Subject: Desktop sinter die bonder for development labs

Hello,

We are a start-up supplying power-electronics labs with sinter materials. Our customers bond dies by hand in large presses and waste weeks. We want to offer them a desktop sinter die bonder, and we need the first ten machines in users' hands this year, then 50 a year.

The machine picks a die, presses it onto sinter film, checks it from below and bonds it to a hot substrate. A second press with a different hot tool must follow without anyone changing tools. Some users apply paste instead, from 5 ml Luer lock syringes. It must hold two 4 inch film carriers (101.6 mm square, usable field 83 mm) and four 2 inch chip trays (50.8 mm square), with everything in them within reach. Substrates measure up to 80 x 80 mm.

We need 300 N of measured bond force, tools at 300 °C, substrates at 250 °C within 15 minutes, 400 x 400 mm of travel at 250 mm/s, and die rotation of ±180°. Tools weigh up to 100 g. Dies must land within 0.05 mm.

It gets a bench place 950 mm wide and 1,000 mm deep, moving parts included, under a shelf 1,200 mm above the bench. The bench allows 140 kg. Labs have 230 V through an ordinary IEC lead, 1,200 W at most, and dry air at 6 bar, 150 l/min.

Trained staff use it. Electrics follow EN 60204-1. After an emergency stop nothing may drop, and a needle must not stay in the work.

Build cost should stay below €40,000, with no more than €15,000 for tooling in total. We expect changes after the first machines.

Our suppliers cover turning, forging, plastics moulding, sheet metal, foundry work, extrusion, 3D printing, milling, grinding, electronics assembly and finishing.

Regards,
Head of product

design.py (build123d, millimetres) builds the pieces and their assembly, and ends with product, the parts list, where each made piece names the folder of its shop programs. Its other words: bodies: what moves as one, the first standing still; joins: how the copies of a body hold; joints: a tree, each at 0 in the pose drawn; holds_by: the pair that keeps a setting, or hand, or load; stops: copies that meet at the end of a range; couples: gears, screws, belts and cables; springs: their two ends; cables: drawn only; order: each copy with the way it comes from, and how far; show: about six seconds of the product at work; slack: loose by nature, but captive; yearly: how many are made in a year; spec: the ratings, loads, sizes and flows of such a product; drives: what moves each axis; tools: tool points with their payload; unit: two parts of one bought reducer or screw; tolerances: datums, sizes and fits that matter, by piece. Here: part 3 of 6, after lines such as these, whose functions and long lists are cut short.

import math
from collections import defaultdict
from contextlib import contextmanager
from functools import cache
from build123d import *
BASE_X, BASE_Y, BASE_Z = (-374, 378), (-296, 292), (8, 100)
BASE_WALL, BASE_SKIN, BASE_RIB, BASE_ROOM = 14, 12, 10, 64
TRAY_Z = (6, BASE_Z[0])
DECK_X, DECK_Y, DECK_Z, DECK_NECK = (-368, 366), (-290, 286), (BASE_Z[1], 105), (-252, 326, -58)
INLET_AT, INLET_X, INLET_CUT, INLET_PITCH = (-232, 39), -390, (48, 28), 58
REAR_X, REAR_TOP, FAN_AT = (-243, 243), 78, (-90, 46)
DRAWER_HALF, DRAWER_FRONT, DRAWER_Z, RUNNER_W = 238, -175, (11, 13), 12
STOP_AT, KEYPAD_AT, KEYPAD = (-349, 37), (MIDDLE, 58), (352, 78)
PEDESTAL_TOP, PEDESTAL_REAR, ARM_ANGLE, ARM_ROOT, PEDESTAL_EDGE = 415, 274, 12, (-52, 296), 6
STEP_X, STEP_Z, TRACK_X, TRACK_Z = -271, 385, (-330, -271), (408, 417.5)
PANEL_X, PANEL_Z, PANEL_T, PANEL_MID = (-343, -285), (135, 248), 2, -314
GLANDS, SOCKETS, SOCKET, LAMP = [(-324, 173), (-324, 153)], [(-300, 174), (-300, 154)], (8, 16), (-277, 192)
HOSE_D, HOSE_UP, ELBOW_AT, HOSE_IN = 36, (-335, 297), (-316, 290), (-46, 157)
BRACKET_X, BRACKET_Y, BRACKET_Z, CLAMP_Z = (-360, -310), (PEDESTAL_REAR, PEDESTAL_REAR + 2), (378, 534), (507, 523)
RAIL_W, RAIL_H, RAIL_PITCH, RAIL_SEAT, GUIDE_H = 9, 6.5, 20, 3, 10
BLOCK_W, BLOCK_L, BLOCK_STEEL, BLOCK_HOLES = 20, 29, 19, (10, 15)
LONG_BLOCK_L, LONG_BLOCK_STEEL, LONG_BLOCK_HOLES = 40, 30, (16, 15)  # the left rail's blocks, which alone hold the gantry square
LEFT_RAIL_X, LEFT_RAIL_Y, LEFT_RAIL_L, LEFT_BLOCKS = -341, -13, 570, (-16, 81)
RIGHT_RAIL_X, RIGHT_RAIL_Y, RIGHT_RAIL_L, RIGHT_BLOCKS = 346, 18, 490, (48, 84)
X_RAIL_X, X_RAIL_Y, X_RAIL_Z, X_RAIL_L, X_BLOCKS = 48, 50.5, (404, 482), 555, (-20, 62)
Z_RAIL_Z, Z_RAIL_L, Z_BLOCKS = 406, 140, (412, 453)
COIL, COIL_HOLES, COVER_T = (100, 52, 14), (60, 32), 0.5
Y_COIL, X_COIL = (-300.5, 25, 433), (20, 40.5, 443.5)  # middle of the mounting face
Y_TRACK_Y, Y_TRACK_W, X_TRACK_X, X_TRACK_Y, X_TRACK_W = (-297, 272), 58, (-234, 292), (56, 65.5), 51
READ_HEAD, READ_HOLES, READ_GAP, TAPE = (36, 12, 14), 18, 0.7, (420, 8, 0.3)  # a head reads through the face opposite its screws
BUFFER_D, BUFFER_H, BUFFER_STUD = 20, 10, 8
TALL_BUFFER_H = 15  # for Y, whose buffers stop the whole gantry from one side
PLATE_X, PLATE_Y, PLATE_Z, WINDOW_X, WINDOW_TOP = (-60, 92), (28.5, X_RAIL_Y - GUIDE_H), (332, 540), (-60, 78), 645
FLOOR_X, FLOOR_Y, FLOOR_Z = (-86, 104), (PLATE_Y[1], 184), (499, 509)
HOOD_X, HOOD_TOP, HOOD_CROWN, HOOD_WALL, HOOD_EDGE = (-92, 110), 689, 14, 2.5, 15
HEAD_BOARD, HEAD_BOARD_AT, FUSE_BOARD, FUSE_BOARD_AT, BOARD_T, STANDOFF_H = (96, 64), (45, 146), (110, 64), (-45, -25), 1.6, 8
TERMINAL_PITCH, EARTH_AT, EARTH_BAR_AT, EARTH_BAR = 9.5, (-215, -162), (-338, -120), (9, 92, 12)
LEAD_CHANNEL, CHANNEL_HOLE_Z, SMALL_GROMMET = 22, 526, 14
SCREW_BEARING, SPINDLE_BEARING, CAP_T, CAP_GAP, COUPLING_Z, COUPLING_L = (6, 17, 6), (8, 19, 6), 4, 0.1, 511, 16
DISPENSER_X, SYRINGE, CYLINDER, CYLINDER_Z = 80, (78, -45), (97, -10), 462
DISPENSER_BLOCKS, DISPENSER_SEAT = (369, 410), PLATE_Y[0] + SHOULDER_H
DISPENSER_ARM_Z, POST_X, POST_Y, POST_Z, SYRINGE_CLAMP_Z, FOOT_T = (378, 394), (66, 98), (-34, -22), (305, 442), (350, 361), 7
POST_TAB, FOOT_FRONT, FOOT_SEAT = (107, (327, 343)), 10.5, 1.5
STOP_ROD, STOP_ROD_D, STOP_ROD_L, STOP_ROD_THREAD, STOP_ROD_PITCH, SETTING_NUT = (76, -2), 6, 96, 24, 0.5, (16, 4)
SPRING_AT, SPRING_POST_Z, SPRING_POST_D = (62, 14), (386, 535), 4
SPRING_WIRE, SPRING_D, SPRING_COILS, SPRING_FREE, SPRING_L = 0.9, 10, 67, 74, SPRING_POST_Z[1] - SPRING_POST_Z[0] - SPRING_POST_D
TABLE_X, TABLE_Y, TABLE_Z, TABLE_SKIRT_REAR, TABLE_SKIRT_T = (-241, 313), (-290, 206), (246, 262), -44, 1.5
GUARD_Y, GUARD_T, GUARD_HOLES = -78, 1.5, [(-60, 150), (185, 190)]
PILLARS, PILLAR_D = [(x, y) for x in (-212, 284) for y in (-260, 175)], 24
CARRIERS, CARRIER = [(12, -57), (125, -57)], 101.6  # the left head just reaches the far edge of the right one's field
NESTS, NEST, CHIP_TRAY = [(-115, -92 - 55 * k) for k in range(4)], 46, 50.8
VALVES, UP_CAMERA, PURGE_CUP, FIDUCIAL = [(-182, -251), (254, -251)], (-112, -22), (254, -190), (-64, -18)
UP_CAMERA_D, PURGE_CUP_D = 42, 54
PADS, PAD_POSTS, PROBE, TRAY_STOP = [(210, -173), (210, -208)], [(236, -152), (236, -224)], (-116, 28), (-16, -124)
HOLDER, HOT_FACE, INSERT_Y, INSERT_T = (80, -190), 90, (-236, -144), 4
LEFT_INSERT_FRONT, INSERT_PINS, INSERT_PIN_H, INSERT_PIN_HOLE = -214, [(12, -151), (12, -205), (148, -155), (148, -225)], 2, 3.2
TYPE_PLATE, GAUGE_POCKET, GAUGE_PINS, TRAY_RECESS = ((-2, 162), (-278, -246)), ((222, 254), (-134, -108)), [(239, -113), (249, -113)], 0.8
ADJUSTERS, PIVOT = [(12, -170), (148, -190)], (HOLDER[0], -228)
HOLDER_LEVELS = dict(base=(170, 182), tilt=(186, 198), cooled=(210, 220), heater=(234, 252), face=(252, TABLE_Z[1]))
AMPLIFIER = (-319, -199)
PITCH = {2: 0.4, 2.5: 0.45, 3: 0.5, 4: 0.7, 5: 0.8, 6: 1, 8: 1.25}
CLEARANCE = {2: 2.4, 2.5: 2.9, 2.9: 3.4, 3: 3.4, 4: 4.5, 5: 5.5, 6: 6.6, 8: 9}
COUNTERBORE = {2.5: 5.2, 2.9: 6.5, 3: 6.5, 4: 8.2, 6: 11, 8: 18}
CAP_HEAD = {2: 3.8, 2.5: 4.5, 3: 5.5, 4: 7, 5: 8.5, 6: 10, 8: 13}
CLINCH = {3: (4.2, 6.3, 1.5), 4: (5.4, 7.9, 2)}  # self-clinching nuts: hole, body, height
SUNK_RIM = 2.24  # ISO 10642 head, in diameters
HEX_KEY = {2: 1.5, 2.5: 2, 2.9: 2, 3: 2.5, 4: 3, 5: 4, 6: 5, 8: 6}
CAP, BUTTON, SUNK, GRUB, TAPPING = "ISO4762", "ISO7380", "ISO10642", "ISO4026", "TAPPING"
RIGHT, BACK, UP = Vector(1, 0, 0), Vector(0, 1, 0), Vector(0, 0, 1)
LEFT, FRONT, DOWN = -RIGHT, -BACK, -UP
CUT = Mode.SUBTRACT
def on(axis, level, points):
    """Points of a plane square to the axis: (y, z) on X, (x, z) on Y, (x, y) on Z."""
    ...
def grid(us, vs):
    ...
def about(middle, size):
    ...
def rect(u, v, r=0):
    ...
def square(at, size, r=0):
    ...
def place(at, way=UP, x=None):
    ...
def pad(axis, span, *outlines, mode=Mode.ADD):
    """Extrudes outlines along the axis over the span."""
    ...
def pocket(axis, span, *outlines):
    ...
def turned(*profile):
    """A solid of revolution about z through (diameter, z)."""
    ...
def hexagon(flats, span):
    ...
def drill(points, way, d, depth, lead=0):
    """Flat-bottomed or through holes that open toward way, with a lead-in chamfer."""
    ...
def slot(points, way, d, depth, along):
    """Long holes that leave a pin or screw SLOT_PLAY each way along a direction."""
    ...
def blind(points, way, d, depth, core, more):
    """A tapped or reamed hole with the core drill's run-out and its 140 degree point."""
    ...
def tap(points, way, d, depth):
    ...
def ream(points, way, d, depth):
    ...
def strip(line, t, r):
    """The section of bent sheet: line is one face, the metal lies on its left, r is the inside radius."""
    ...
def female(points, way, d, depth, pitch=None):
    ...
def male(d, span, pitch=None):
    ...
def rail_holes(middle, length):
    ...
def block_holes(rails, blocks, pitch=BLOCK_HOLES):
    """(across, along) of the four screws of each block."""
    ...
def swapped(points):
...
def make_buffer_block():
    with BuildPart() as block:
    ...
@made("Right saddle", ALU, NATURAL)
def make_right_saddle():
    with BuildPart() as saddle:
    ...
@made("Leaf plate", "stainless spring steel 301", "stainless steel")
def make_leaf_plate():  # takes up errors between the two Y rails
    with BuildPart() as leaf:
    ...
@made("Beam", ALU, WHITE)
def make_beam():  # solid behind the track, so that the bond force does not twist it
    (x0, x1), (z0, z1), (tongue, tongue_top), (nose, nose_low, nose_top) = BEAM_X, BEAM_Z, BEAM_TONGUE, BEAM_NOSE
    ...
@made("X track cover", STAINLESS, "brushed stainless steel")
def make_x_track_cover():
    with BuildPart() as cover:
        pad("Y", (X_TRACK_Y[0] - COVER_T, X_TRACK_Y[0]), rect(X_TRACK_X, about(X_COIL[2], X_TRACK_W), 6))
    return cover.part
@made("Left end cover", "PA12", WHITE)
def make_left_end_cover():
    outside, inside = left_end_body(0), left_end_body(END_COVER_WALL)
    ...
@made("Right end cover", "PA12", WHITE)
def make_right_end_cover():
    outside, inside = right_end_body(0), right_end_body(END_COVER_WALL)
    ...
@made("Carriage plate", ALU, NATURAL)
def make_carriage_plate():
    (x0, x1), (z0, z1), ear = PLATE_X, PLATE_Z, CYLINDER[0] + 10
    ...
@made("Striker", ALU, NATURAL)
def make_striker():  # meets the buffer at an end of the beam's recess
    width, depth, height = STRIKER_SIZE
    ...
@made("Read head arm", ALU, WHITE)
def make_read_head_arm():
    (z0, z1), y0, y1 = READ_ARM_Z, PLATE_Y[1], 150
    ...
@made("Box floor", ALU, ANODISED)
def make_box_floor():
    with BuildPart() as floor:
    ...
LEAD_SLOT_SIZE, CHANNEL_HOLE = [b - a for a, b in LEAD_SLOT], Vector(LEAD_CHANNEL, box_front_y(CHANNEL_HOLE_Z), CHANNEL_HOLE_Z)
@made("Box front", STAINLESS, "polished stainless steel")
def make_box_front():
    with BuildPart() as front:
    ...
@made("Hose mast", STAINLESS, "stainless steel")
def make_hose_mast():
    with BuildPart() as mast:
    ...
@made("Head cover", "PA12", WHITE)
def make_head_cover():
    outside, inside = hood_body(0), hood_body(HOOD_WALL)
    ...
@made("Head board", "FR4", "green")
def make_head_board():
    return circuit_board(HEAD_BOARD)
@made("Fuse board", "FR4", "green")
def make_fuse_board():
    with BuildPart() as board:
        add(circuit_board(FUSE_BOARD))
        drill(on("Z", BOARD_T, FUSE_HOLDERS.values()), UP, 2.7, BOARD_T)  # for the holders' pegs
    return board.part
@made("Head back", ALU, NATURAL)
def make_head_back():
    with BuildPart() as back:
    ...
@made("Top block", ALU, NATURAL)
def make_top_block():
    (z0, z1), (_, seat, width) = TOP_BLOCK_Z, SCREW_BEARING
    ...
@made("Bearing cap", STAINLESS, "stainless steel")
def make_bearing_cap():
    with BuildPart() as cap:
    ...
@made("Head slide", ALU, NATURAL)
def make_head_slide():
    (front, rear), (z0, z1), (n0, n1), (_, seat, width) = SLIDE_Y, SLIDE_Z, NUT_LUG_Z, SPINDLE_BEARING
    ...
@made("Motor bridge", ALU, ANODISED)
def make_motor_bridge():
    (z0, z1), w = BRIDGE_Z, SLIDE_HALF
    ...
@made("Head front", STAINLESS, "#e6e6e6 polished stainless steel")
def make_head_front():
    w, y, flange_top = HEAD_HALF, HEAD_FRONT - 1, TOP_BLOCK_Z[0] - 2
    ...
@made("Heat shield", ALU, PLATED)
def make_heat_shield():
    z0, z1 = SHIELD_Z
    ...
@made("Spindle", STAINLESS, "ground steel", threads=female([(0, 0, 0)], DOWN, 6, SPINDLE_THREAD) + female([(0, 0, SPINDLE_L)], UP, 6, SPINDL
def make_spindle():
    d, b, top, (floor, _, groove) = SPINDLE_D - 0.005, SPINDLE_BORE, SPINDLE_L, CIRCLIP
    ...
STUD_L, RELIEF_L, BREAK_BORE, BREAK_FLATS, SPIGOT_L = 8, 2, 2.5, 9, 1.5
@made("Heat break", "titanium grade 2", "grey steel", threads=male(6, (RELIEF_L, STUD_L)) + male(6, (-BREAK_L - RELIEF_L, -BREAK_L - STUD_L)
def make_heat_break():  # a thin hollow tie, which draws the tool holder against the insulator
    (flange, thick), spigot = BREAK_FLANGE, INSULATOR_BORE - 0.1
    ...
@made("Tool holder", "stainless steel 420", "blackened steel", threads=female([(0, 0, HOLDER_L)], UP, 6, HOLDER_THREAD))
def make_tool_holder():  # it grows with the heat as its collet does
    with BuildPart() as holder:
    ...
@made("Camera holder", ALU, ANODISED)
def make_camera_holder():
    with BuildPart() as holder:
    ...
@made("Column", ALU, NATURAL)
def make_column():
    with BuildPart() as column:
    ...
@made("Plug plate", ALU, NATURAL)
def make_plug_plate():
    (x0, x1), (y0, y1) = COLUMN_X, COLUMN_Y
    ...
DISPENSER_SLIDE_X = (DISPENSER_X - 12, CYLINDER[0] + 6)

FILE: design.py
@made("Dispenser slide", ALU, NATURAL)
def make_dispenser_slide():
    x, rear = DISPENSER_SLIDE_X, DISPENSER_SEAT - GUIDE_H
    with BuildPart() as slide:
        pad("Y", (rear - 8.5, rear), rect(x, (DISPENSER_BLOCKS[0] - 12, DISPENSER_BLOCKS[1] + 12)))
        pad("Y", (POST_Y[1], rear - 8.5), rect(x, DISPENSER_ARM_Z))
        DISPENSER_SLIDE_SCREWS.clear()
        POST_SCREWS.tap()
        tap(on("Z", DISPENSER_ARM_Z[1], [CYLINDER, STOP_ROD]), UP, 4, 11.5)
        tap([(x[0], SPRING_AT[1], SPRING_POST_Z[0])], LEFT, 3, 6)
    return slide.part


@made("Stop rod", "stainless steel 303", "stainless steel", threads=male(4, (-RELIEF_L, -STUD_L)) + male(STOP_ROD_D, (STOP_ROD_L - STOP_ROD_THREAD, STOP_ROD_L), STOP_ROD_PITCH))
def make_stop_rod():  # two nuts on it set the needle's height above the work, 0.5 a turn
    d, top = STOP_ROD_D, STOP_ROD_L
    with BuildPart() as rod:
        add(turned((0, -STUD_L), (3.2, -STUD_L), (4, 0.4 - STUD_L), (4, -RELIEF_L), (3, -RELIEF_L), (3, 0), (d, 0), (d, top - 0.4), (d - 0.8, top), (0, top)))
    return rod.part


@made("Return spring", "spring steel", "bright steel")
def make_return_spring():  # hooked into two posts; with the air off it lifts the dispenser, with 13.5 N at the bottom and 5.4 N at the top
    with BuildPart() as spring:
        add(turned((SPRING_D - 2 * SPRING_WIRE, 0), (SPRING_D, 0), (SPRING_D, SPRING_L), (SPRING_D - 2 * SPRING_WIRE, SPRING_L)))
    return spring.part


@made("Dispenser post", ALU, NATURAL)
def make_dispenser_post():
    (x0, x1), (z0, z1), (tab, (t0, t1)) = POST_X, POST_Z, POST_TAB
    with BuildPart() as post:
        pad("Y", POST_Y, [(x0, z0), (x1 - 10, z0), (x1 - 10, t0, 4), (tab, t0, 1), (tab, t1, 1), (x1, t1, 4), (x1, z1, 1), (x1 - 15, z1, 1), (x1 - 15, 396, 4), (x0, 396, 1)])
        pocket("Y", POST_Y, rect(about(x1 - 7.5, 5), (402, z1 - 6), 2.4))  # takes a clip for longer syringes
        POST_SCREWS.clear()
        SYRINGE_CLAMP_SCREWS.clear()
        FOOT_SCREWS.tap()
        SPARE_POST_SCREWS.tap(12)
    return post.part


SYRINGE_D, LUER_D, LUER_L = 14, 10.5, 8  # the collar of a Luer lock, ISO 80369-7
SYRINGE_Z, NEEDLE_L, THUMB_SCREW_Z = POST_Z[0] - FOOT_T + FOOT_SEAT + LUER_L, 31.5, POST_Z[0] - 3


@made("Syringe clamp", ALU, NATURAL)
def make_syringe_clamp():
    with BuildPart() as clamp:
        pad("Z", SYRINGE_CLAMP_Z, rect((POST_X[0], 94), (SYRINGE[1] - 12, POST_Y[0]), 1))
        drill(on("Z", SYRINGE_CLAMP_Z[1], [SYRINGE]), UP, SYRINGE_D + 0.3, 11, 0.5)
        drill([(POST_X[0], SYRINGE[1], sum(SYRINGE_CLAMP_Z) / 2)], LEFT, 3, 6)
        tap(on("Y", SYRINGE[1] - 12, grid((71.5, 88.5), (358,))), FRONT, 2.5, 3)  # for a level sensor
        SYRINGE_CLAMP_SCREWS.tap()
    return clamp.part


@made("Syringe foot", ALU, NATURAL)
def make_syringe_foot():
    z = (POST_Z[0] - FOOT_T, POST_Z[0])
    with BuildPart() as foot:
        pad("Z", z, rect((POST_X[0], POST_X[1] - 10), (SYRINGE[1] - FOOT_FRONT, POST_Y[1]), 1))
        drill(on("Z", z[1], [SYRINGE]), UP, 11.2, FOOT_T - FOOT_SEAT, 0.3)  # an ISO 80369-7 lock collar of up to 11 seats on its floor
        drill(on("Z", z[1], [SYRINGE]), UP, 8.5, FOOT_T)  # passes the needle's lugs
        drill([(SYRINGE[0], SYRINGE[1] - FOOT_FRONT, THUMB_SCREW_Z)], FRONT, 3, 6)
        FOOT_SCREWS.clear()
    return foot.part


@made("Cylinder bracket", ALU, NATURAL, threads=female([(*CYLINDER, CYLINDER_Z)], UP, 12, 12, 1.25))
def make_cylinder_bracket():
    y, z = CYLINDER[1], CYLINDER_Z
    with BuildPart() as bracket:
        pad("X", about(CYLINDER[0], 20), [(y - 10, z - 12), (10, z - 12), (10, 480, 4), (PLATE_Y[0], 480), (PLATE_Y[0], 496), (3, 496), (3, z, 4), (y - 10, z)])
        pad("X", (STOP_ROD[0] - 8, CYLINDER[0]), rect((y - 10, 10), (z - 12, z)))  # the dispenser's stops meet this ledge
        drill([(*CYLINDER, z)], UP, 12, 12)
        drill([(*STOP_ROD, z)], UP, CLEARANCE[STOP_ROD_D], 12)
        CYLINDER_BRACKET_SCREWS.clear()
    return bracket.part


# ======================================================================== process table
FINGERS = [(x + side * 30, y + 3) for x, y in NESTS for side in (-1, 1)]
CARRIER_FINGERS = [(CARRIERS[0][0] - 58, -55), (sum(x for x, _ in CARRIERS) / 2, -55), (CARRIERS[1][0] + 58, -55)]
STRIPS, INSERTS = ((-30, -8.5), (168.5, 190)), ((-8, 32), (128, 168))


@made("Table top", ALU, PLATED)
def make_table_top():
    z0, z1 = TABLE_Z
    with BuildPart() as table:
        pad("Z", TABLE_Z, rect(TABLE_X, TABLE_Y, 1))
        pocket("Z", TABLE_Z, square(HOLDER, HOT_FACE + 5, 4))
        pocket("Z", (z1 - INSERT_T, z1), rect((STRIPS[0][0] - 0.5, STRIPS[1][1] + 0.5), (INSERT_Y[0] - 0.5, INSERT_Y[1] + 0.5), 3))
        pocket("Z", (z1 - 7, z1), *[square(at, NEST + 0.4, 3) for at in NESTS], rect(*GAUGE_POCKET, 3))
        pocket("Z", (z1 - 0.5, z1), *[square(at, CARRIER + 0.6, 3) for at in CARRIERS], rect(*TYPE_PLATE, 3))
        for u, v in ((70, 7), (7, 70)):  # vacuum grooves under the carriers
            pocket("Z", (z1 - 1.5, z1), *[rect(about(x, u), about(y, v), 3) for x, y in CARRIERS])
        pocket("Z", (z0, z0 + 7), rect(about(THERMOCOUPLE.X, 12), (THERMOCOUPLE.Y - 5, THERMOCOUPLE.Y + 25), 4))  # way of the hot plate's thermocouple
        for points, d, depth in ((FINGERS, 24, 6), (CARRIER_FINGERS, 24, 6), (VALVES, 28, 4), (PADS, 30, 2), ([PURGE_CUP], PURGE_CUP_D, 12), ([FIDUCIAL], 38, 5),
                                 (ADJUSTERS, 20, 16), (VALVES, 12.2, 16), ([UP_CAMERA], UP_CAMERA_D, 16), (CARRIERS + NESTS, 5, 16), (SPARE_HOLES, 4, 16), (PAD_POSTS, 3, 16), ([PROBE], 4.5, 16), (STRIP_PINS, 3, 16),
                                 (SMALL_HOLES, 2.5, 16), (GAUGE_PINS, 4, 16), (INSERT_PINS, 3, 16), ([(p.X, p.Y) for p in SPARE_TABLE_SCREWS.seats], COUNTERBORE[3], SPARE_TABLE_SCREWS.sink)):
            drill(on("Z", z1, points), UP, d, depth)
        for screws in (TABLE_SCREWS, TABLE_SKIRT_SCREWS, NEST_SCREWS, TRAY_STOP_SCREWS, PROBE_SCREWS):
            screws.clear()
        ream(on("Z", z1 - 0.5, PLATE_RIVETS), UP, 2, 6)
        for screws in (UP_CAMERA_SCREWS, TABLE_EARTH, SPARE_TABLE_SCREWS, STRIP_SCREWS, FIDUCIAL_SCREWS):
            screws.tap()
    return table.part

@made("Type plate", STAINLESS, "brushed stainless steel")
def make_type_plate():
    with BuildPart() as plate:
        pad("Z", (TABLE_Z[1] - 0.5, TABLE_Z[1]), rect(*[(a + 0.3, b - 0.3) for a, b in TYPE_PLATE], 3))
        drill(on("Z", TABLE_Z[1], PLATE_RIVETS), UP, CLEARANCE[2], 0.5)
    return plate.part


@made("Table skirt", STAINLESS, "brushed stainless steel")
def make_table_skirt():
    t, (x0, x1), y0, top, lip = TABLE_SKIRT_T, (TABLE_X[0] + 0.5, TABLE_X[1] - 0.5), TABLE_Y[0] + 0.5, TABLE_Z[0], 15.5
    knee, start = top - 2 * t, 2 * t + 0.5
    mitre = [(start, 2 * t), (lip + 0.5, lip), (lip, lip + 0.5), (2 * t, start)]
    with BuildPart() as skirt_:
        pad("Z", (DECK_Z[1] + 0.5, knee), strip([(x0, TABLE_SKIRT_REAR), (x0, y0), (x1, y0), (x1, TABLE_SKIRT_REAR)], t, t))
        pad("X", (x0 + start, x1 - start), strip([(y0 + lip, top), (y0, top), (y0, knee - 5)], t, t))  # lips under the table top, mitred at the corners
        pad("Y", (y0 + start, TABLE_SKIRT_REAR), strip([(x0 + lip, top), (x0, top), (x0, knee - 5)], t, t), strip([(x1, knee - 5), (x1, top), (x1 - lip, top)], t, t))
        pocket("Z", (knee, top), *[[(x + side * u, y0 + v) for u, v in mitre] for x, side in ((x0, 1), (x1, -1))])
        TABLE_SKIRT_SCREWS.clinch(t)
    return skirt_.part


@made("Heater guard", STAINLESS, "stainless steel")
def make_heater_guard():  # closes the room of the hot plate and its mains leads at the rear
    z, inside = DECK_Z[1], (TABLE_X[0] + 3, TABLE_X[1] - 3)
    with BuildPart() as guard:
        pad("X", inside, strip([(GUARD_Y, TABLE_Z[0] - 3), (GUARD_Y, z), (GUARD_Y + 22, z)], GUARD_T, GUARD_T))
        pocket("Y", (GUARD_Y, GUARD_Y + GUARD_T), *[rect(about(HOLDER[0] + 12 * k, 5), (150, 228), 2) for k in range(-5, 6)])  # vents
        drill(on("Y", GUARD_Y, GUARD_HOLES), FRONT, SMALL_GROMMET, GUARD_T)
        GUARD_SCREWS.clear()
    return guard.part


PILLAR_L, HOLDER_PILLAR = TABLE_Z[0] - DECK_Z[1], (56, HOLDER_LEVELS["base"][0] - DECK_Z[1])


def bar(d, length):
    return [(0, 0), (d - 1, 0), (d, 0.5), (d, length - 0.5), (d - 1, length), (0, length)]


@made("Table pillar", "stainless steel 303", "stainless steel")
def make_table_pillar():
    with BuildPart() as pillar:
        add(turned(*bar(PILLAR_D, PILLAR_L)))
        tap([(0, 0, 0)], DOWN, 8, PILLAR_BOLTS.depth)
        tap([(0, 0, PILLAR_L)], UP, 6, TABLE_SCREWS.depth)
    return pillar.part


@made("Holder pillar", "stainless steel 303", "stainless steel")
def make_holder_pillar():
    with BuildPart() as pillar:
        add(turned(*bar(*HOLDER_PILLAR)))
        tap([(0, 0, 0)], DOWN, 8, PILLAR_BOLTS.depth)
        tap([(p.X - HOLDER[0], 0, HOLDER_PILLAR[1]) for p in TILT_BASE_SCREWS.seats], UP, 6, TILT_BASE_SCREWS.depth)
    return pillar.part


NEST_T = 8


@made("Tray nest", ALU, PLATED)
def make_tray_nest():
    with BuildPart() as nest:
        pad("Z", (0, NEST_T), square((0, 0), NEST, 3.5))
        with BuildSketch(Plane.XY.offset(NEST_T)):  # vacuum groove
            RectangleRounded(37, 37, 5)
            RectangleRounded(32, 32, 2.5, mode=CUT)
        extrude(amount=-0.8, mode=CUT)
        drill([(0, 0, NEST_T)], UP, 3.4, NEST_T)
        pocket("Z", (0, 1), rect(about(0, 5), about(0, 39.5), 2.4))  # a channel underneath leads the vacuum to two holes in the groove
        drill(on("Z", NEST_T, grid((0,), about(0, 34.5))), UP, 2, NEST_T)
        tap(on("Z", 0, grid((-12, 12), (0,))), DOWN, 3, NEST_SCREWS.depth)
    return nest.part


def insert(x, y, holes, d):
    """A plate in the table's pocket, with those of the holes, pins and screws that lie in it."""
    z, within = TABLE_Z[1] - INSERT_T, lambda points: [p for p in points if x[0] < p[0] < x[1]]
    with BuildPart() as plate:
        pad("Z", (z, TABLE_Z[1]), rect(x, y, 3))
        drill(on("Z", TABLE_Z[1], within(holes)), UP, d, INSERT_T)
        if x in INSERTS:  # two pins keep an insert clear of the hot plate
            blind(on("Z", z, within(INSERT_PINS)), DOWN, INSERT_PIN_HOLE, INSERT_PIN_H, INSERT_PIN_HOLE, 0.5)
        else:
            STRIP_SCREWS.only(lambda p: x[0] < p.X < x[1]).clear()
    return plate.part


@made("Left insert", STAINLESS, "brushed stainless steel")
def make_left_insert():
    return insert(INSERTS[0], (LEFT_INSERT_FRONT, INSERT_Y[1]), ADJUSTERS, 20)


@made("Right insert", STAINLESS, "brushed stainless steel")
def make_right_insert():
    return insert(INSERTS[1], INSERT_Y, ADJUSTERS, 20)


@made("Left pin strip", STAINLESS, "brushed stainless steel")
def make_left_pin_strip():
    return insert(STRIPS[0], INSERT_Y, STRIP_PINS, CLEARANCE[3])


@made("Right pin strip", STAINLESS, "brushed stainless steel")
def make_right_pin_strip():
    return insert(STRIPS[1], INSERT_Y, STRIP_PINS, CLEARANCE[3])


@made("Tray stop", ALU, NATURAL)
def make_tray_stop():
    (x, y), z = TRAY_STOP, TABLE_Z[1]
    with BuildPart() as stop:
        pad("Z", (z, z + 8), rect(about(x, 46), about(y, 18), 1))
        pad("Z", (z + 8, z + 11), rect(about(x, 24), about(y, 18)))
        TRAY_STOP_SCREWS.tap()
    return stop.part


# ======================================================================== heated holder below its face
TILT_PLATE = rect((ADJUSTERS[0][0] - 10, ADJUSTERS[1][0] + 10), about(HOLDER[1], HOT_FACE), 6)
PIVOT_BALL, BALL_SEAT = 8, (3.4, 12, 1.95)  # the ball lies in a 90 degree cone in each plate


@made("Tilt base", ALU, NATURAL)
def make_tilt_base():
    z = HOLDER_LEVELS["base"]
    with BuildPart() as base:
        pad("Z", z, TILT_PLATE)
        drill(on("Z", z[1], [PIVOT]), UP, *BALL_SEAT)
        TILT_BASE_SCREWS.clear()
        TILT_SPRING_SCREWS.tap(12)
    return base.part


@made("Tilt plate", ALU, NATURAL)
def make_tilt_plate():
    z = HOLDER_LEVELS["tilt"]
    with BuildPart() as plate:
        pad("Z", z, TILT_PLATE)
        drill(on("Z", z[1], ADJUSTERS), UP, 6, 12)
        drill([Vector(p.X, p.Y, z[1]) for p in TILT_SPRING_SCREWS.seats], UP, CLEARANCE[6], 12)
        drill(on("Z", z[0], [PIVOT]), DOWN, *BALL_SEAT)
        CELL_LOW_SCREWS.clear()
    return plate.part


@made("Cooled plate", ALU, NATURAL)
def make_cooled_plate():
    z = HOLDER_LEVELS["cooled"]
    with BuildPart() as plate:
        pad("Z", z, square(HOLDER, HOT_FACE, 3))
        drill(COOLING_PORTS, BACK, 5, 6.5)
        drill(COOLING_PORTS, BACK, 5 - PITCH[5], HOT_FACE)  # air channels, open at the front
        REFLECTOR_SCREWS.tap(10)
        drill(on("Z", z[1], [HOLDER]), UP, 10, 10)
        CELL_TOP_SCREWS.clear()
        HOT_POST_SCREWS.tap(10)
    return plate.part


@made("Reflector", STAINLESS, "polished stainless steel")
def make_reflector():
    z, (x0, x1) = HOLDER_LEVELS["cooled"][1], about(HOLDER[0], HOT_FACE + 7)
    with BuildPart() as reflector:
        pad("Y", about(HOLDER[1], HOT_FACE), strip([(x0, z + 24), (x0, z), (x1, z), (x1, z + 24)], COVER_T, 1))
        drill(on("Z", z + COVER_T, HOT_POSTS + [HOLDER]), UP, 10.5, COVER_T)
        REFLECTOR_SCREWS.clear()
    return reflector.part


CARTRIDGE, CUT_OUT = (8, 80), (HOLDER[0], HOLDER[1] + 22)
THERMOCOUPLE = Vector(HOLDER[0] + 10, HOLDER[1] + HOT_FACE / 2, HOLDER_LEVELS["heater"][1] - 4)


@made("Heater block", ALU, PLATED)
def make_heater_block():
    z, rear = HOLDER_LEVELS["heater"], HOLDER[1] + HOT_FACE / 2
    with BuildPart() as block:
        pad("Z", z, square(HOLDER, HOT_FACE, 2))
        ream(on("Y", rear, grid(CARTRIDGES, (sum(z) / 2,))), BACK, CARTRIDGE[0], CARTRIDGE[1])
        ream([THERMOCOUPLE], BACK, 3, 24)
        drill([(THERMOCOUPLE.X, rear - 6, z[0])], DOWN, 3, THERMOCOUPLE.Z - z[0])  # its set screw
        drill(on("Z", z[0], grid(CARTRIDGES, (rear - 6,))), DOWN, 3, 6)  # set screws on the cartridges' cold ends
        drill(on("Z", z[1], [HOLDER]), UP, 5, 18)  # vacuum
        tap(on("Z", z[0], [CUT_OUT]), DOWN, 4, 7.5)
        drill(on("Z", z[1], HOT_POSTS), UP, HOT_STACK_BORE, z[1] - HOT_STACKS[0].Z)
        for at in HOT_STACKS:  # radial slots: the block grows freely with heat and stays centred
            slot([at], UP, HOT_SLOT, at.Z - z[0], at - Vector(*HOLDER, at.Z))
        HOT_FACE_SCREWS.tap()
        HEATER_EARTH.tap()
    return block.part


@made("Vacuum plate", ALU, PLATED)
def make_vacuum_plate():
    z = HOLDER_LEVELS["face"]
    with BuildPart() as plate:
        pad("Z", z, square(HOLDER, HOT_FACE, 2))
        pocket("Z", (z[1] - 0.8, z[1]), rect(about(HOLDER[0], 14), about(HOLDER[1], 3.5), 1.7))
        drill(on("Z", z[1], [HOLDER]), UP, 2.2, 10)
        HOT_FACE_SCREWS.clear()
    return plate.part


# ======================================================================== bought pieces
def solid_of(*profile):
    with BuildPart() as part:
        add(turned(*profile))
    return part.part


@cache
def make_screw(kind, d, length):
    tip = [(0, -length), (0.78 * d, -length), (d, 0.11 * d - length)]
    head, top = {CAP: ([(d, 0), (CAP_HEAD.get(d, 0), 0), (CAP_HEAD.get(d, 0), 0.9 * d), (CAP_HEAD.get(d, 0) - 0.2 * d, d)], d),
                 BUTTON: ([(d, 0), (1.9 * d, 0), (1.9 * d, 0.1 * d), (1.5 * d, 0.35 * d), (0.9 * d, 0.55 * d)], 0.55 * d),
                 TAPPING: ([(d, 0), (1.9 * d, 0), (1.9 * d, 0.45 * d), (1.25 * d, 0.83 * d)], 0.83 * d),
                 SUNK: ([(d, -0.62 * d), (SUNK_RIM * d, 0)], 0), GRUB: ([(d, 0)], 0)}[kind]
    with BuildPart() as screw:
        add(turned(*tip, *head, (0, top)))
        with BuildSketch(Plane.XY.offset(top)):
            RegularPolygon(HEX_KEY[d] * (0.5 if kind == CAP else 0.3 if kind == GRUB else 0.38), 6, major_radius=False)
        extrude(amount=-0.45 * d, mode=CUT)
    return screw.part


@cache
def make_dowel(d, length):
    return solid_of((0, 0), (0.8 * d, 0), (d, 0.1 * d), (d, length - 0.1 * d), (0.8 * d, length), (0, length))


@bought("Diamond pin", "diamond locating pin DIN 6321 C 8 x 10, head g6, shank 6 n6, hardened and ground", "steel", "ground steel", 5)
def make_diamond_pin():  # it bears on its two lands only, so the distance to the round dowel may stray
    (d, height), (shank, length), land = DIAMOND_HEAD, DIAMOND_SHANK, DIAMOND_LAND / 2
    head, seat, tip = d - DIAMOND_FIT, shank + DIAMOND_FIT, land + d / 2 * math.tan(math.radians(DIAMOND_RELIEF))
    with BuildPart() as pin:
        add(turned((0, -length), (shank - 1, -length), (seat, 1 - length), (seat, 0), (head, 0), (head, height - 3), (d - 1.6, height), (0, height)))
        pocket("Z", (0, height), *[[(-d / 2, side * land), (0, side * tip), (d / 2, side * land), (d / 2, side * d), (-d / 2, side * d)] for side in (-1, 1)])
    return pin.part


@cache
def make_ring(bore, outside, width):
    return solid_of((bore, 0), (outside, 0), (outside, width), (bore, width))


@cache
def make_nut(d, flats, height):
    with BuildPart() as nut:
        hexagon(flats, (0, height))
        drill([(0, 0, height)], UP, d, height)
    return nut.part


@cache
def make_clinch_nut(d):
    shank, body, height = CLINCH[d]
    return solid_of((d, -0.9), (shank, -0.9), (shank, 0), (body, 0), (body, height), (d, height))


NUTS = {"Thin nut M6": (6, 10, 3), "Nut M4": (4, 7, 3.2), "Panel nut M12": (12, 15, 4), "Panel nut M16": (16, 20, 4), "Conduit nut": (40, 46, 6)}
for _name, _pitch in (("Panel nut M12", 1.5), ("Panel nut M16", 1.5), ("Conduit nut", 1.5)):
    bought(_name, f"panel lock nut M{NUTS[_name][0]} x {_pitch}", "brass", PLATED, round(NUTS[_name][1] * NUTS[_name][2] / 20), threads=female([(0, 0, 0)], DOWN, NUTS[_name][0], NUTS[_name][2], _pitch))
PIECES.update({"Thin nut M6": {"bought": "ISO4035 M6x0.75"}, "Nut M4": {"bought": "ISO4032 M4"}, "Washer M4": {"bought": "ISO7089 M4"}, "Pivot ball": {"bought": f"BALL {PIVOT_BALL}"},
               "Dowel 8": {"bought": "ISO2338 8x24"}, "Dowel 5 long": {"bought": "ISO2338 5x24"}, "Dowel 5": {"bought": "ISO2338 5x12"}, "Clinch standoff": {"bought": "STANDOFF M3x8"},
               "Dowel 4": {"bought": "ISO2338 4x10"}, "Dowel 3": {"bought": "ISO2338 3x8"}})
for _d in CLINCH:  # the precipitation-hardened type, made for stainless sheet
    PIECES[f"Clinch nut M{_d}"] = {"bought": f"CLINCH M{_d}", "material": "hardened stainless steel A286", "finish": "stainless steel"}

# Bearings: sizes, the inner ring's outside and the outer ring's bore. Each pair stands back to back.
BEARINGS = {"Screw bearing": (SCREW_BEARING, 9.2, 13.9), "Spindle bearing": (SPINDLE_BEARING, 11.3, 15.7)}
for _name, _sold, _grams in (("Screw bearing", "angular contact ball bearing 706 AC, 6 x 17 x 6, 25 degrees, ground to preload in pairs, 1.3 kN static thrust", 6),
                             ("Spindle bearing", "angular contact ball bearing 719/8 AC, 8 x 19 x 6, 25 degrees, 1.5 kN static thrust, grease for 150 C", 7)):
    bought(_name + " inner", _sold, "bearing steel", "ground steel", 0.3 * _grams)
    bought(_name + " outer", _sold, "bearing steel", "ground steel", 0.7 * _grams)


@cache
def make_bearing_inner(name):  # with its raceway
    (bore, _, width), land, _ = BEARINGS[name]
    return solid_of((bore, 0), (land, 0), (land, 2), (land - 1, 2), (land - 1, width - 2), (land, width - 2), (land, width), (bore, width))


@cache
def make_bearing_outer(name):
    (_, d, width), land, bore = BEARINGS[name]
    half = [(land - 0.9, 2.03), (land + 0.1, 2.03), (land + 0.1, 0.6), (bore, 0.6), (bore, 0), (d, 0)]
    return solid_of(*half, *[(a, width - z) for a, z in half[::-1]])


# ---- guides, linear motors and encoders
GUIDE = "profile rail and carriage miniature 9, standard, cut to length, 1.86 kN"
LONG_GUIDE = "profile rail and carriage miniature 9, long, cut to length, 2.55 kN"
RAILS = {"Left rail": LEFT_RAIL_L, "Right rail": RIGHT_RAIL_L, "X rail": X_RAIL_L, "Z rail": Z_RAIL_L}
for _name, _length in RAILS.items():
    bought(_name, LONG_GUIDE if _name == "Left rail" else GUIDE, "bearing steel", "ground steel", round(0.38 * _length))


def rail_section(play):
    w, n, h = RAIL_W / 2 + play, 3.7 + play, RAIL_H
    half = [(w, -play), (w, 0.45 * h), (n, 0.58 * h), (n, 0.68 * h), (w, 0.8 * h), (w, h + play)]
    return half + [(-y, z) for y, z in half[::-1]]


@cache
def make_rail(length):
    with BuildPart() as rail:
        pad("X", about(0, length), rail_section(0))
        add([Pos(x, 0, 0) * turned((0, 0), (3.5, 0), (3.5, RAIL_SEAT), (6, RAIL_SEAT), (6, RAIL_H), (0, RAIL_H)) for x in rail_holes(0, length)], mode=CUT)
    return rail.part


BLOCK_TAPS, LONG_BLOCK_TAPS = (on("Z", GUIDE_H, swapped(block_holes((0,), (0,), pitch))) for pitch in (BLOCK_HOLES, LONG_BLOCK_HOLES))


def ball_block(length, steel, taps):
    with BuildPart() as block:
        pad("Z", (2, GUIDE_H), rect(about(0, steel), about(0, BLOCK_W)))
        pad("Z", (2, GUIDE_H - 0.4), rect(about(0, length), about(0, BLOCK_W - 0.6)))
        pocket("X", about(0, length), rail_section(0.1))
        drill(taps, UP, 3, 3.5)
    return block.part


@bought("Ball block", GUIDE, "bearing steel", "ground steel", 16, threads=female(BLOCK_TAPS, UP, 3, 3.5))
def make_ball_block():
    return ball_block(BLOCK_L, BLOCK_STEEL, BLOCK_TAPS)


@bought("Long ball block", LONG_GUIDE, "bearing steel", "ground steel", 26, threads=female(LONG_BLOCK_TAPS, UP, 3, 3.5))
def make_long_ball_block():
    return ball_block(LONG_BLOCK_L, LONG_BLOCK_STEEL, LONG_BLOCK_TAPS)


COIL_TAPS = on("Z", 0, grid(about(0, COIL_HOLES[0]), about(0, COIL_HOLES[1])))


@bought("Motor coil", "iron-core linear motor coil 48 V, 60 N continuous, 200 N peak, with thermal switch", "steel", BLACK, 450, threads=female(COIL_TAPS, UP, 4, 7))
def make_motor_coil():
    with BuildPart() as coil:
        pad("Z", (-COIL[2], 0), rect(about(0, COIL[0]), about(0, COIL[1]), 3))
        drill(COIL_TAPS, UP, 4, 7)
    return coil.part


@bought("Y magnet track", "linear motor magnet track 58 x 569", "steel", "dark grey steel", 2300, threads=female(Y_COVER_SCREWS.mouths, UP, 3, 7))
def make_y_magnet_track():
    with BuildPart() as track:
        pad("X", about(Y_COIL[0], Y_TRACK_W), rect(Y_TRACK_Y, TRACK_Z))
        Y_TRACK_SCREWS.clear()
        drill(Y_COVER_SCREWS.mouths, UP, 3, 7)
    return track.part


@bought("X magnet track", "linear motor magnet track 51 x 526", "steel", "dark grey steel", 1870)
def make_x_magnet_track():
    with BuildPart() as track:
        pad("Y", X_TRACK_Y, rect(X_TRACK_X, about(X_COIL[2], X_TRACK_W), 6))
        X_TRACK_SCREWS.clear()
    return track.part


@bought("Scale tape", "self-adhesive encoder scale tape 8 x 420, 20 um pitch, with home mark", "stainless steel", "gold", 8)
def make_scale_tape():
    with BuildPart() as tape:
        pad("Z", (0, TAPE[2]), rect(about(0, TAPE[0]), about(0, TAPE[1])))
    return tape.part


READ_TAPS = on("Z", 0, grid(about(0, READ_HOLES), (0,)))


@bought("Read head", "optical linear encoder read head 5 V, 0.1 um, rides 0.7 over its scale", "zinc", BLACK, 20, threads=female(READ_TAPS, UP, 3, 7))
def make_read_head():
    with BuildPart() as head:
        pad("Z", (-READ_HEAD[2], 0), rect(about(0, READ_HEAD[0]), about(0, READ_HEAD[1]), 1))
        drill(READ_TAPS, UP, 3, 7)
    return head.part


def rubber_buffer(height):
    return solid_of((0, -BUFFER_STUD), (3.2, -BUFFER_STUD), (4, 0.4 - BUFFER_STUD), (4, 0), (BUFFER_D, 0), (BUFFER_D, height - 1), (BUFFER_D - 2, height), (0, height))


@bought("Buffer", "rubber buffer 20 x 10, 70 Shore A, bonded to a steel plate with M4 stud, 1 J", "rubber", "black rubber", 8, threads=male(4, (-BUFFER_STUD, 0)))
def make_buffer():
    return rubber_buffer(BUFFER_H)


@bought("Tall buffer", "rubber buffer 20 x 15, 70 Shore A, bonded to a steel plate with M4 stud, 1.5 J", "rubber", "black rubber", 10, threads=male(4, (-BUFFER_STUD, 0)))
def make_tall_buffer():
    return rubber_buffer(TALL_BUFFER_H)


# ---- base fittings
@bought("Foot", "low machine foot 30 x 8 with M8 x 30 stud, 100 kg", "steel", "black rubber", 20, threads=male(8, (0, 30)))
def make_foot():
    return solid_of((0, -BASE_Z[0]), (30, -BASE_Z[0]), (30, -2), (26, 0), (8, 0), (8, 29), (6.5, 30), (0, 30))


@bought("Mains inlet", "power entry module C14, 230 V 10 A, with two-pole switch and fuse, side flanges", "PA6", BLACK, 30)
def make_mains_inlet():  # IEC 60320 C14
    y, z = INLET_AT
    with BuildPart() as inlet:
        pad("X", (INLET_X - 3, INLET_X), rect(about(y, 67), about(z, 34), 3))
        pad("X", (INLET_X, INLET_X + 26), rect(about(y, INLET_CUT[0] - 0.6), about(z, INLET_CUT[1] - 0.6), 3))
        pocket("X", (INLET_X - 3, INLET_X + 13), [(y - 22, z - 7), (y - 17, z - 12), (y - 5, z - 12), (y - 5, z + 12), (y - 17, z + 12), (y - 22, z + 7)])
        pad("X", (INLET_X, INLET_X + 13), *[rect(about(y + u, 4), about(z + v, 2)) for u, v in ((-11, -7), (-11, 7), (-15, 0))])
        pad("X", (INLET_X - 6, INLET_X - 3), rect((y + 9, y + 21), about(z, 20), 1))
        pocket("X", (INLET_X - 3, INLET_X - 2), rect((y - 2, y + 6), about(z, 24)))
        INLET_SCREWS.clear()
    return inlet.part


@bought("Fan", "axial fan 60 x 60 x 25, 24 V 2 W, 38 m3/h, with M4 inserts", "PBT", BLACK, 60, threads=female(FAN_SCREWS.mouths, BACK, 4, 10))
def make_fan():
    with BuildPart() as fan:
        pad("Y", (BASE_Y[1] - 25, BASE_Y[1]), square(FAN_AT, 60, 4))
        drill(on("Y", BASE_Y[1], [FAN_AT]), BACK, 57, 25)
        pad("Y", (BASE_Y[1] - 22, BASE_Y[1] - 3), square(FAN_AT, 26, 12.9), rect(about(FAN_AT[0], 58), about(FAN_AT[1], 2)), rect(about(FAN_AT[0], 2), about(FAN_AT[1], 58)))
        drill(FAN_SCREWS.mouths, BACK, 4, 10)
    return fan.part


@bought("Earth lug", "serrated earth lug M4, 1.5 mm2", "brass", PLATED, 1)
def make_earth_lug():
    with BuildPart() as lug:
        add(turned((4.3, 0), (9, 0), (9, LUG_T), (4.3, LUG_T)))
        pad("Z", (0, LUG_T), rect((3, 8), (-2, 2)))
        pad("Z", (0, 9), rect((6, 10), (-2, 2), 1.9))
    return lug.part


EARTH_BAR_TAPS = on("Z", 0, [(0, p.Y - EARTH_BAR_AT[1]) for p in EARTH_BAR_SCREWS.seats])
EARTH_BAR_WAYS = terminal_row(EARTH_BAR[1], EARTH_WAYS)


@bought("Earth bar", "earth bar with seven screw clamps for 2.5 mm2, M4 fixings", "brass", "brass", 75, threads=female(EARTH_BAR_TAPS, DOWN, 4, EARTH_BAR[2]))
def make_earth_bar():
    width, length, height = EARTH_BAR
    with BuildPart() as earth_bar:
        pad("Z", (0, height), rect(about(0, width), about(0, length)))
        drill(on("Z", height, grid((0,), EARTH_BAR_WAYS.values())), UP, 3, 6)
        drill(EARTH_BAR_TAPS, DOWN, 4, height)
    return earth_bar.part


@bought("Runner", "self-adhesive polyethylene wear strip 12 x 3, cut to length", "PE", "white plastic", 16)
def make_runner():
    with BuildPart() as runner:
        pad("Z", (TRAY_Z[1], DRAWER_Z[0]), rect(about(0, RUNNER_W), (DRAWER_FRONT, BASE_Y[1] - 4)))
    return runner.part

def grommet(hole, panel, bore, lip=4):
    """Its groove takes the panel, which lies below z = 0."""
    return solid_of((bore, -panel - 2), (hole + lip - 2, -panel - 2), (hole + lip, -panel), (hole, -panel), (hole, 0), (hole + 4, 0), (hole + 2, 2), (bore, 2))


@bought("Table grommet", "rubber membrane entry plate for a 36 mm hole, twelve leads", "rubber", "black rubber", 9)
def make_table_grommet():
    with BuildPart() as plate:
        add(grommet(36, DECK_Z[1] - DECK_Z[0], 0))
        with PolarLocations(RISER_R, 12):
            Cylinder(2.7, 20, mode=CUT)
    return plate.part


@bought("Harness grommet", "rubber sleeve grommet for a 36 mm hole, 12 mm wall", "rubber", "black rubber", 4)
def make_harness_grommet():
    return grommet(36, BASE_SKIN, 32.5)


@bought("Heater grommet", "rubber grommet for a 16 mm hole, 5 mm panel", "rubber", "black rubber", 1)
def make_heater_grommet():
    return grommet(16, DECK_Z[1] - DECK_Z[0], 12, 1.8)


@bought("Small grommet", "rubber grommet for a 14 mm hole, 14 x 10, 1.5 mm panel", "rubber", "black rubber", 0.7)
def make_small_grommet():
    return grommet(SMALL_GROMMET, 1.5, 10)


def bulkhead(d, flange, out, depth, bore):
    """A fitting that goes through a panel: its flange stands on z = 0."""
    return solid_of((bore, -depth), (d, -depth), (d, 0), (flange, 0), (flange, out - 0.5), (flange - 1, out), (bore, out))


@bought("Ethernet socket", "panel socket M16 for gigabit Ethernet", "brass", PLATED, 18, threads=male(16, (-14, 0), 1.5))
def make_ethernet_socket():
    return bulkhead(16, 20, 8, 14, 10)


@bought("Air inlet", "push-in bulkhead union M12 for 6 mm tube", "brass", PLATED, 14, threads=male(12, (-14, 0), 1.5))
def make_air_inlet():
    return bulkhead(12, 15, 9, 14, 6.1)


SERVO_DRIVE = "servo drive 48 V, 5 A, 10 A peak, with two-channel safe torque off"
for _name, _sold, _grams in (("Drive supply", "enclosed power supply 48 V 600 W, 12.5 A, with inrush limiter and terminal cover, 225 x 124 x 41", 950),
                             ("Logic supply", "enclosed power supply 24 V 350 W, 14.6 A, with terminal cover, 215 x 115 x 30", 760),
                             ("Motion controller", "motion and vision controller 24 V 15 W with three gigabit Ethernet ports and field bus", 450), ("Y drive", SERVO_DRIVE, 260), ("X drive", SERVO_DRIVE, 260),
                             ("Safety relay", "two-channel emergency stop safety relay 24 V, force-guided, with monitored reset and contactor feedback", 180),
                             ("Contactor", "miniature contactor, three poles 16 A at 230 V AC or 24 V DC, mirror contact, coil 24 V, finger-safe", 190),
                             ("Temperature controller", "three-loop temperature controller 24 V with limit cut-outs", 320),
                             ("Solid state relay", "solid state heater relay 230 V 10 A with 24 V input and terminal cover", 110),
                             ("Vacuum generator", "vacuum ejector 46 l/min on a manifold for 6 mm tube, with solenoid valves 24 V for ejector and cooling air, and sensor", 240)):
    bought(_name, _sold, "aluminium", NATURAL if "supply" in _name else "dark grey plastic", _grams, threads=female(on("Z", 0, unit_holes(_name)), DOWN, 4, 5.5))


def cased(size, terminals, holes, d, depth):
    """A cased unit with a terminal ledge along its front and tapped holes underneath."""
    x, y, row = about(0, size[0]), about(0, size[1]), list(terminal_row(size[0], terminals).values())
    with BuildPart() as unit:
        pad("X", x, [(y[0], 0), (y[1], 0), (y[1], size[2]), (y[0] + 12, size[2]), (y[0] + 12, size[2] / 2), (y[0], size[2] / 2)])
        pad("Z", (size[2] / 2, size[2] / 2 + 8), *[rect(about(at, row[1] - row[0] - 1), (y[0] + 2, y[0] + 12)) for at in row])
        drill(on("Z", 0, holes), DOWN, d, depth)
    return unit.part


@cache
def make_unit(name):
    return cased(UNITS[name][1], UNITS[name][3], unit_holes(name), 4, 5.5)


@bought("Head drive", "four-axis servo drive 48 V, 4 x 3 A, with safe torque off, two brake outputs and two force inputs", "aluminium", "dark grey plastic", 300,
        threads=female(on("Z", 0, grid((-35, 35), (0,))), DOWN, 3, 7))
def make_head_drive():
    return cased(*HEAD_UNITS["Head drive"][1:], grid((-35, 35), (0,)), 3, 7)


@bought("Valve block", "manifold with six miniature 3/2 solenoid valves 24 V 1 W that vent when off, two ejectors and two vacuum sensors", "aluminium", NATURAL, 220,
        threads=female(on("Z", 0, grid((-20, 20), (0,))), DOWN, 3, 7))
def make_valve_block():
    return cased(*HEAD_UNITS["Valve block"][1:], grid((-20, 20), (0,)), 3, 7)


PASTE_REGULATOR, PASTE_REGULATOR_PORTS = (15, 50, 82), {"in": -18, "out": -8, "plug": 4}


@bought("Paste regulator", "electronic air pressure regulator 0.05 to 5 bar, 24 V 2 W, set over RS-485", "aluminium", "dark grey plastic", 100, threads=female(PASTE_REGULATOR_SCREWS.mouths, DOWN, 3, 7))
def make_paste_regulator():
    (x, y), (width, length, height), z = PASTE_REGULATOR_AT, PASTE_REGULATOR, FLOOR_Z[1]
    with BuildPart() as regulator:
        pad("Z", (z, z + height), rect(about(x, width), about(y, length), 1))
        drill(on("Z", z + height, [(x, y + dy) for dy in PASTE_REGULATOR_PORTS.values()]), UP, 4.1, 6)
        drill(PASTE_REGULATOR_SCREWS.mouths, DOWN, 3, 7)
    return regulator.part


@bought("Standoff", "board pillar M3, 8 high, with stud", "brass", "brass", 2, threads=male(3, (-6, 0)) + female([(0, 0, STANDOFF_H)], UP, 3, 6))
def make_standoff():
    with BuildPart() as standoff:
        hexagon(5.5, (0, STANDOFF_H))
        add(turned((0, -6), (3, -6), (3, 0), (0, 0)))
        drill([(0, 0, STANDOFF_H)], UP, 3, 6)
    return standoff.part


STOP = "emergency stop switch 22 mm with 32 mm mushroom and yellow collar, latching, 2 NC, 24 V 3 A"


@bought("Stop collar", STOP, "PA6", "#e3cf1e plastic", 14, threads=male(22, (-13, 0), 1.5))
def make_stop_collar():  # for a 22.3 panel hole
    return solid_of((0, -13), (22, -13), (22, 0), (32, 0), (32, 9), (30, 10), (29, 16), (18.2, 16), (18.2, 0), (0, 0))


@bought("Stop head", STOP, "PA6", "#c81e24 plastic", 12)
def make_stop_head():
    with BuildPart() as head:
        add(turned((0, 5), (18, 5), (18, 21), (30, 21), (32, 40), (16, 42), (0, 42.5)))
        fillet(head.edges().filter_by(GeomType.CIRCLE).sort_by(SortBy.RADIUS)[-1], 2.5)
    return head.part


@bought("Stop nut", STOP, "PA6", "grey plastic", 4, threads=female([(0, 0, 0)], DOWN, 22, 6, 1.5))
def make_stop_nut():
    return make_ring(22, 29, 6)


@bought("Stop contacts", STOP, "PA6", "grey plastic", 28)
def make_stop_contacts():
    with BuildPart() as contacts:
        pad("Z", (-45, -13), rect((-15, 15), (-10, 10), 1))
    return contacts.part


MEMBRANE, KEYPAD_T, KEY = "membrane keypad with six lit keys, self-adhesive", 0.8, (15, 29)


def key_outline(x, y):
    (x0, x1), (y0, y1) = about(x, KEY[0]), about(y, KEY[1])
    return [(x0, y0, 7), (x1, y0, 7), (x1, y1, 1), (x0, y1, 1)]


@bought("Keypad", MEMBRANE, "PET", "#3f3f9e plastic", 22)
def make_keypad():
    with BuildPart() as keypad:
        with BuildSketch():
            Ellipse(KEYPAD[0] / 2, KEYPAD[1] / 2)
        extrude(amount=KEYPAD_T)
    return keypad.part


@bought("Key", MEMBRANE, "PET", "#e8e8f8 plastic", 0.2)
def make_key():
    with BuildPart() as key:
        pad("Z", (KEYPAD_T, KEYPAD_T + 0.5), key_outline(0, 0))
    return key.part


FORCE_AMPLIFIER, AMPLIFIER_TOP = "load cell amplifier 24 V with display and four keys", DECK_Z[1] + 32
AMPLIFIER_GLAND = Vector(AMPLIFIER[0] + 8, AMPLIFIER[1] - 33, DECK_Z[1] + 14)


@bought("Amplifier", FORCE_AMPLIFIER, "aluminium", "#8e8c90 paint", 190, threads=female([AMPLIFIER_GLAND + FRONT * 12], FRONT, 10, 8, 1))
def make_amplifier():
    (x, y), z = AMPLIFIER, DECK_Z[1]
    with BuildPart() as box:
        pad("Z", (z, AMPLIFIER_TOP - 7), rect(about(x, 53), about(y, 64), 2))
        pad("Z", (AMPLIFIER_TOP - 7, AMPLIFIER_TOP), rect(about(x, 56), about(y, 67), 2))
        chamfer(box.edges().group_by(Axis.Z)[-1], 1)
        for p in AMPLIFIER_SCREWS.seats:
            pad("Y", about(p.Y, 10), [(x - 26, z), (x - 37, z), (x - 37, p.Z), (x - 28.5, p.Z), (x - 26, p.Z + 8)])
        add(place(AMPLIFIER_GLAND, FRONT) * turned((0, -2), (13, -2), (13, 12), (0, 12)))
        drill([AMPLIFIER_GLAND + FRONT * 12], FRONT, 10, 8)
        AMPLIFIER_SCREWS.clear()
    return box.part


@bought("Amplifier gland", FORCE_AMPLIFIER, "brass", PLATED, 8, threads=male(10, (6, 12), 1))
def make_amplifier_gland():
    with BuildPart() as gland:
        hexagon(14, (12, 20))
        add(turned((0, 6), (10, 6), (10, 20), (12, 20), (9, 23), (0, 23)))
        drill([(0, 0, 23)], UP, 5, 9)
    return gland.part


@bought("Amplifier display", FORCE_AMPLIFIER, "glass", "#66715f plastic", 2)
def make_amplifier_display():
    with BuildPart() as display:
        pad("Z", (0, 0.4), rect((-10, 10), (-17, 17)))
    return display.part


@bought("Amplifier key", FORCE_AMPLIFIER, "silicone", "white plastic", 0.1)
def make_amplifier_key():
    return solid_of((0, 0), (8, 0), (7, 0.8), (0, 1))


@bought("Reset button", "miniature push button M6, 24 V, normally open", "brass", "grey plastic", 3, threads=male(6, (-10, 0), 0.75))
def make_reset_button():
    return solid_of((0, -10), (6, -10), (6, 0), (8, 0), (8, 2), (6, 2), (6, 8), (0, 8))


@bought("Vacuum throttle", "panel vacuum bleed throttle M6 for 3 mm tube", "brass", PLATED, 5, threads=male(6, (-10, 0), 0.75))
def make_vacuum_throttle():
    return solid_of((0, -10), (6, -10), (6, 0), (10, 0), (10, 3), (5, 3), (5, 7), (7.5, 7), (7.5, 13), (0, 13))


def snap_in(hole, panel, depth, bore, *head):
    """A plastic fitting whose head stands on z = 0 and whose four fingers catch behind the panel."""
    d = hole - 0.1
    with BuildPart() as fitting:
        add(turned((bore, -depth), (d - 0.4, -depth), (hole + 0.6, -panel - 0.5), (hole + 0.6, -panel), (d, -panel), (d, 0), *head, (bore, 0)))
        pocket("Z", (-depth, -0.4), rect(about(0, 0.8), about(0, 2 * hole)), rect(about(0, 2 * hole), about(0, 0.8)))
    return fitting.part


@bought("Blank plug", "snap-in hole plug 8 mm", "PA6", "grey plastic", 0.3)
def make_blank_plug():
    return snap_in(8, PANEL_T, 8, 6.4, (11, 0), (10, 1.5), (0, 1.5), (0, 0))


@bought("Panel LED", "LED 2 mm in a snap-in holder, 24 V", "PC", "#e8f0c0 plastic", 0.2)
def make_panel_led():
    return snap_in(3.2, PANEL_T, 8, 2.1, (4.4, 0), (3, 1.5), (0, 2), (0, 0))


@bought("Green lamp", "screw-in pilot lamp M8, green, 24 V", "PC", "#7fc860 plastic", 2, threads=male(8, (-18, 0)))
def make_green_lamp():
    return solid_of((0, -18), (8, -18), (8, 0), (10, 0), (10, 1), (6.5, 1.5), (4, 3), (0, 3.5))


@bought("Thermocouple socket", "miniature snap-in thermocouple panel socket, type K", "PA6", "#c9b01e plastic", 3)
def make_thermocouple_socket():
    with BuildPart() as socket:
        pad("Z", (0, 2), rect(about(0, SOCKET[0]), about(0, SOCKET[1]), 0.5))
        pad("Z", (-14, 0), rect(about(0, SOCKET[0] - 1.2), about(0, SOCKET[1] - 1.2)))
        y = SOCKET[1] / 2 - 0.6
        pad("X", (-2, 2), *[[(side * y, -PANEL_T), (side * (y + 0.5), -PANEL_T), (side * y, -7)] for side in (-1, 1)])  # latches
        pocket("X", (-4, 4), *[rect(about(side * (y - 1.1), 0.6), (-12, 0)) for side in (-1, 1)])
        pocket("Z", (-8, 2), *[rect(about(0, 1), about(y, 3)) for y in (-4, 4)])
    return socket.part


@bought("Cable gland", "grey strain relief M12 for 4.5 mm lead", "PA6", "#77787c plastic", 4, threads=male(12, (-8, 0), 1.5))
def make_cable_gland():
    with BuildPart() as gland:
        hexagon(15, (0, 4))
        hexagon(15, (6, 15))
        add(turned((0, -8), (12, -8), (12, 15), (14.5, 15), (13, 18), (9, 20), (0, 20)))
        drill([(0, 0, 20)], UP, 4.6, 28)
    return gland.part


@bought("Regulator", "miniature air pressure regulator, panel neck M12, 0.5 to 6 bar, 300 l/min, for 6 mm tube", "aluminium", BLACK, 30, threads=male(12, (-18, 0), 1.5))
def make_regulator():
    return solid_of((0, -18), (12, -18), (12, 0), (15, 0), (15, 23), (13, 25), (0, 25))


ELBOW_Y, ELBOW_TOP = HOSE_UP[1] + 2, ELBOW_AT[1] + 42


@bought("Hose elbow", "flanged conduit elbow for 36 mm corrugated hose", "PA6", BLACK, 70)
def make_hose_elbow():
    (x, z), y = ELBOW_AT, ELBOW_Y
    with BuildPart() as elbow:
        pad("Y", (PEDESTAL_REAR, PEDESTAL_REAR + 4), rect(about(x, 70), about(z, 48), 6))
        pad("Z", (z - 24, ELBOW_TOP), [(x - 22, PEDESTAL_REAR + 2), (x + 22, PEDESTAL_REAR + 2), (x + 22, y + 22, 21), (x - 22, y + 22, 21)])
        drill([(x, y, ELBOW_TOP)], UP, HOSE_D + 1, 60)
        drill([(x, PEDESTAL_REAR, z)], FRONT, 30, 25)
        ELBOW_SCREWS.clear()
    return elbow.part


CLAMP_TAPS = on("Y", BRACKET_Y[1], grid((-20, 20), (0,)))


@bought("Hose clamp", "saddle clamp for 36 mm corrugated hose, with M3 inserts", "PA6", BLACK, 9, threads=female(CLAMP_TAPS, FRONT, 3, 10))
def make_hose_clamp():
    y = HOSE_UP[1]
    with BuildPart() as clamp:
        pad("Z", (-3.5, 3.5), [(-23.5, BRACKET_Y[1]), (23.5, BRACKET_Y[1]), (23.5, y + 22, 23), (-23.5, y + 22, 23)])
        drill([(0, y, 3.5)], UP, HOSE_D + 0.6, 7)
        drill(CLAMP_TAPS, FRONT, 3, 10)
    return clamp.part


@bought("Hose tie", "cable tie 4.8 wide", "PA6", BLACK, 1, flexible=True)
def make_hose_tie():  # keeps the hose from sliding through its clamps
    with BuildPart() as tie:
        add(make_ring(HOSE_D, HOSE_D + 2.4, 4.8))
        pad("Z", (0, 4.8), rect((-HOSE_D / 2 - 7, -HOSE_D / 2 - 0.6), (-2.5, 2.5)))
    return tie.part


@bought("Conduit fitting", "straight conduit fitting M40 for 36 mm corrugated hose", "PA6", BLACK, 30, threads=male(40, (-10, 0), 1.5))
def make_conduit_fitting():
    return solid_of((32, -10), (40, -10), (40, 0), (43, 0), (43, 25), (HOSE_D + 0.6, 25), (HOSE_D + 0.6, 0), (32, 0))


@bought("Entry plug", "rubber blanking cap for a 26 mm conduit entry", "rubber", "black rubber", 36)
def make_entry_plug():
    return solid_of((0, -6), (25, -6), (28, -HOOD_WALL - 0.3), (26, -HOOD_WALL - 0.3), (26, 0), (42, 0), (44, 12), (44, 26), (38, 34), (22, 39), (0, 40))


@bought("Lead grommet", "rubber edge grommet 98 x 30", "rubber", "black rubber", 5)
def make_lead_grommet():
    with BuildPart() as edge:
        for z in ((0, 1.5), (-3, -1.5)):
            pad("Z", z, rect(about(0, LEAD_SLOT_SIZE[0] + 4), about(0, LEAD_SLOT_SIZE[1] + 4), 12))
        pad("Z", (-3, 0), rect(about(0, LEAD_SLOT_SIZE[0]), about(0, LEAD_SLOT_SIZE[1]), 10))
        pocket("Z", (-3, 1.5), rect(about(0, LEAD_SLOT_SIZE[0] - 3), about(0, LEAD_SLOT_SIZE[1] - 3), 8.5))
    return edge.part


# ---- bond head drives and hot tool
Z_SERVO = "brushless servo motor 30 mm, 48 V, 0.13 N m, with square flange, encoder and holding brake"
THETA_SERVO = "strain wave gear servo motor 22 mm, 48 V, 30 to 1, 0.18 N m, no backlash, with multi-turn absolute encoder"
BALL_SCREW = "ball screw and nut 8 x 2, thread 96 long, 1.3 kN, with machined ends"


def motor_case(size, pilot, seams, shaft):
    grooves = [p for z in seams for p in ((size[0], z - 0.4), (size[0] - 0.8, z), (size[0], z + 0.4))]
    return turned((shaft + 0.1, -2), (pilot, -2), (pilot, 0), (size[0], 0), *grooves, (size[0], size[1] - 0.6), (size[0] - 1.2, size[1]), (0, size[1]), (0, 12.5), (shaft + 0.1, 12.5))


THETA_MOTOR_TAPS, THETA_SHAFT, THETA_SHAFT_FLAT = on("Z", 0, grid((0,), about(0, 17))), 5, 2
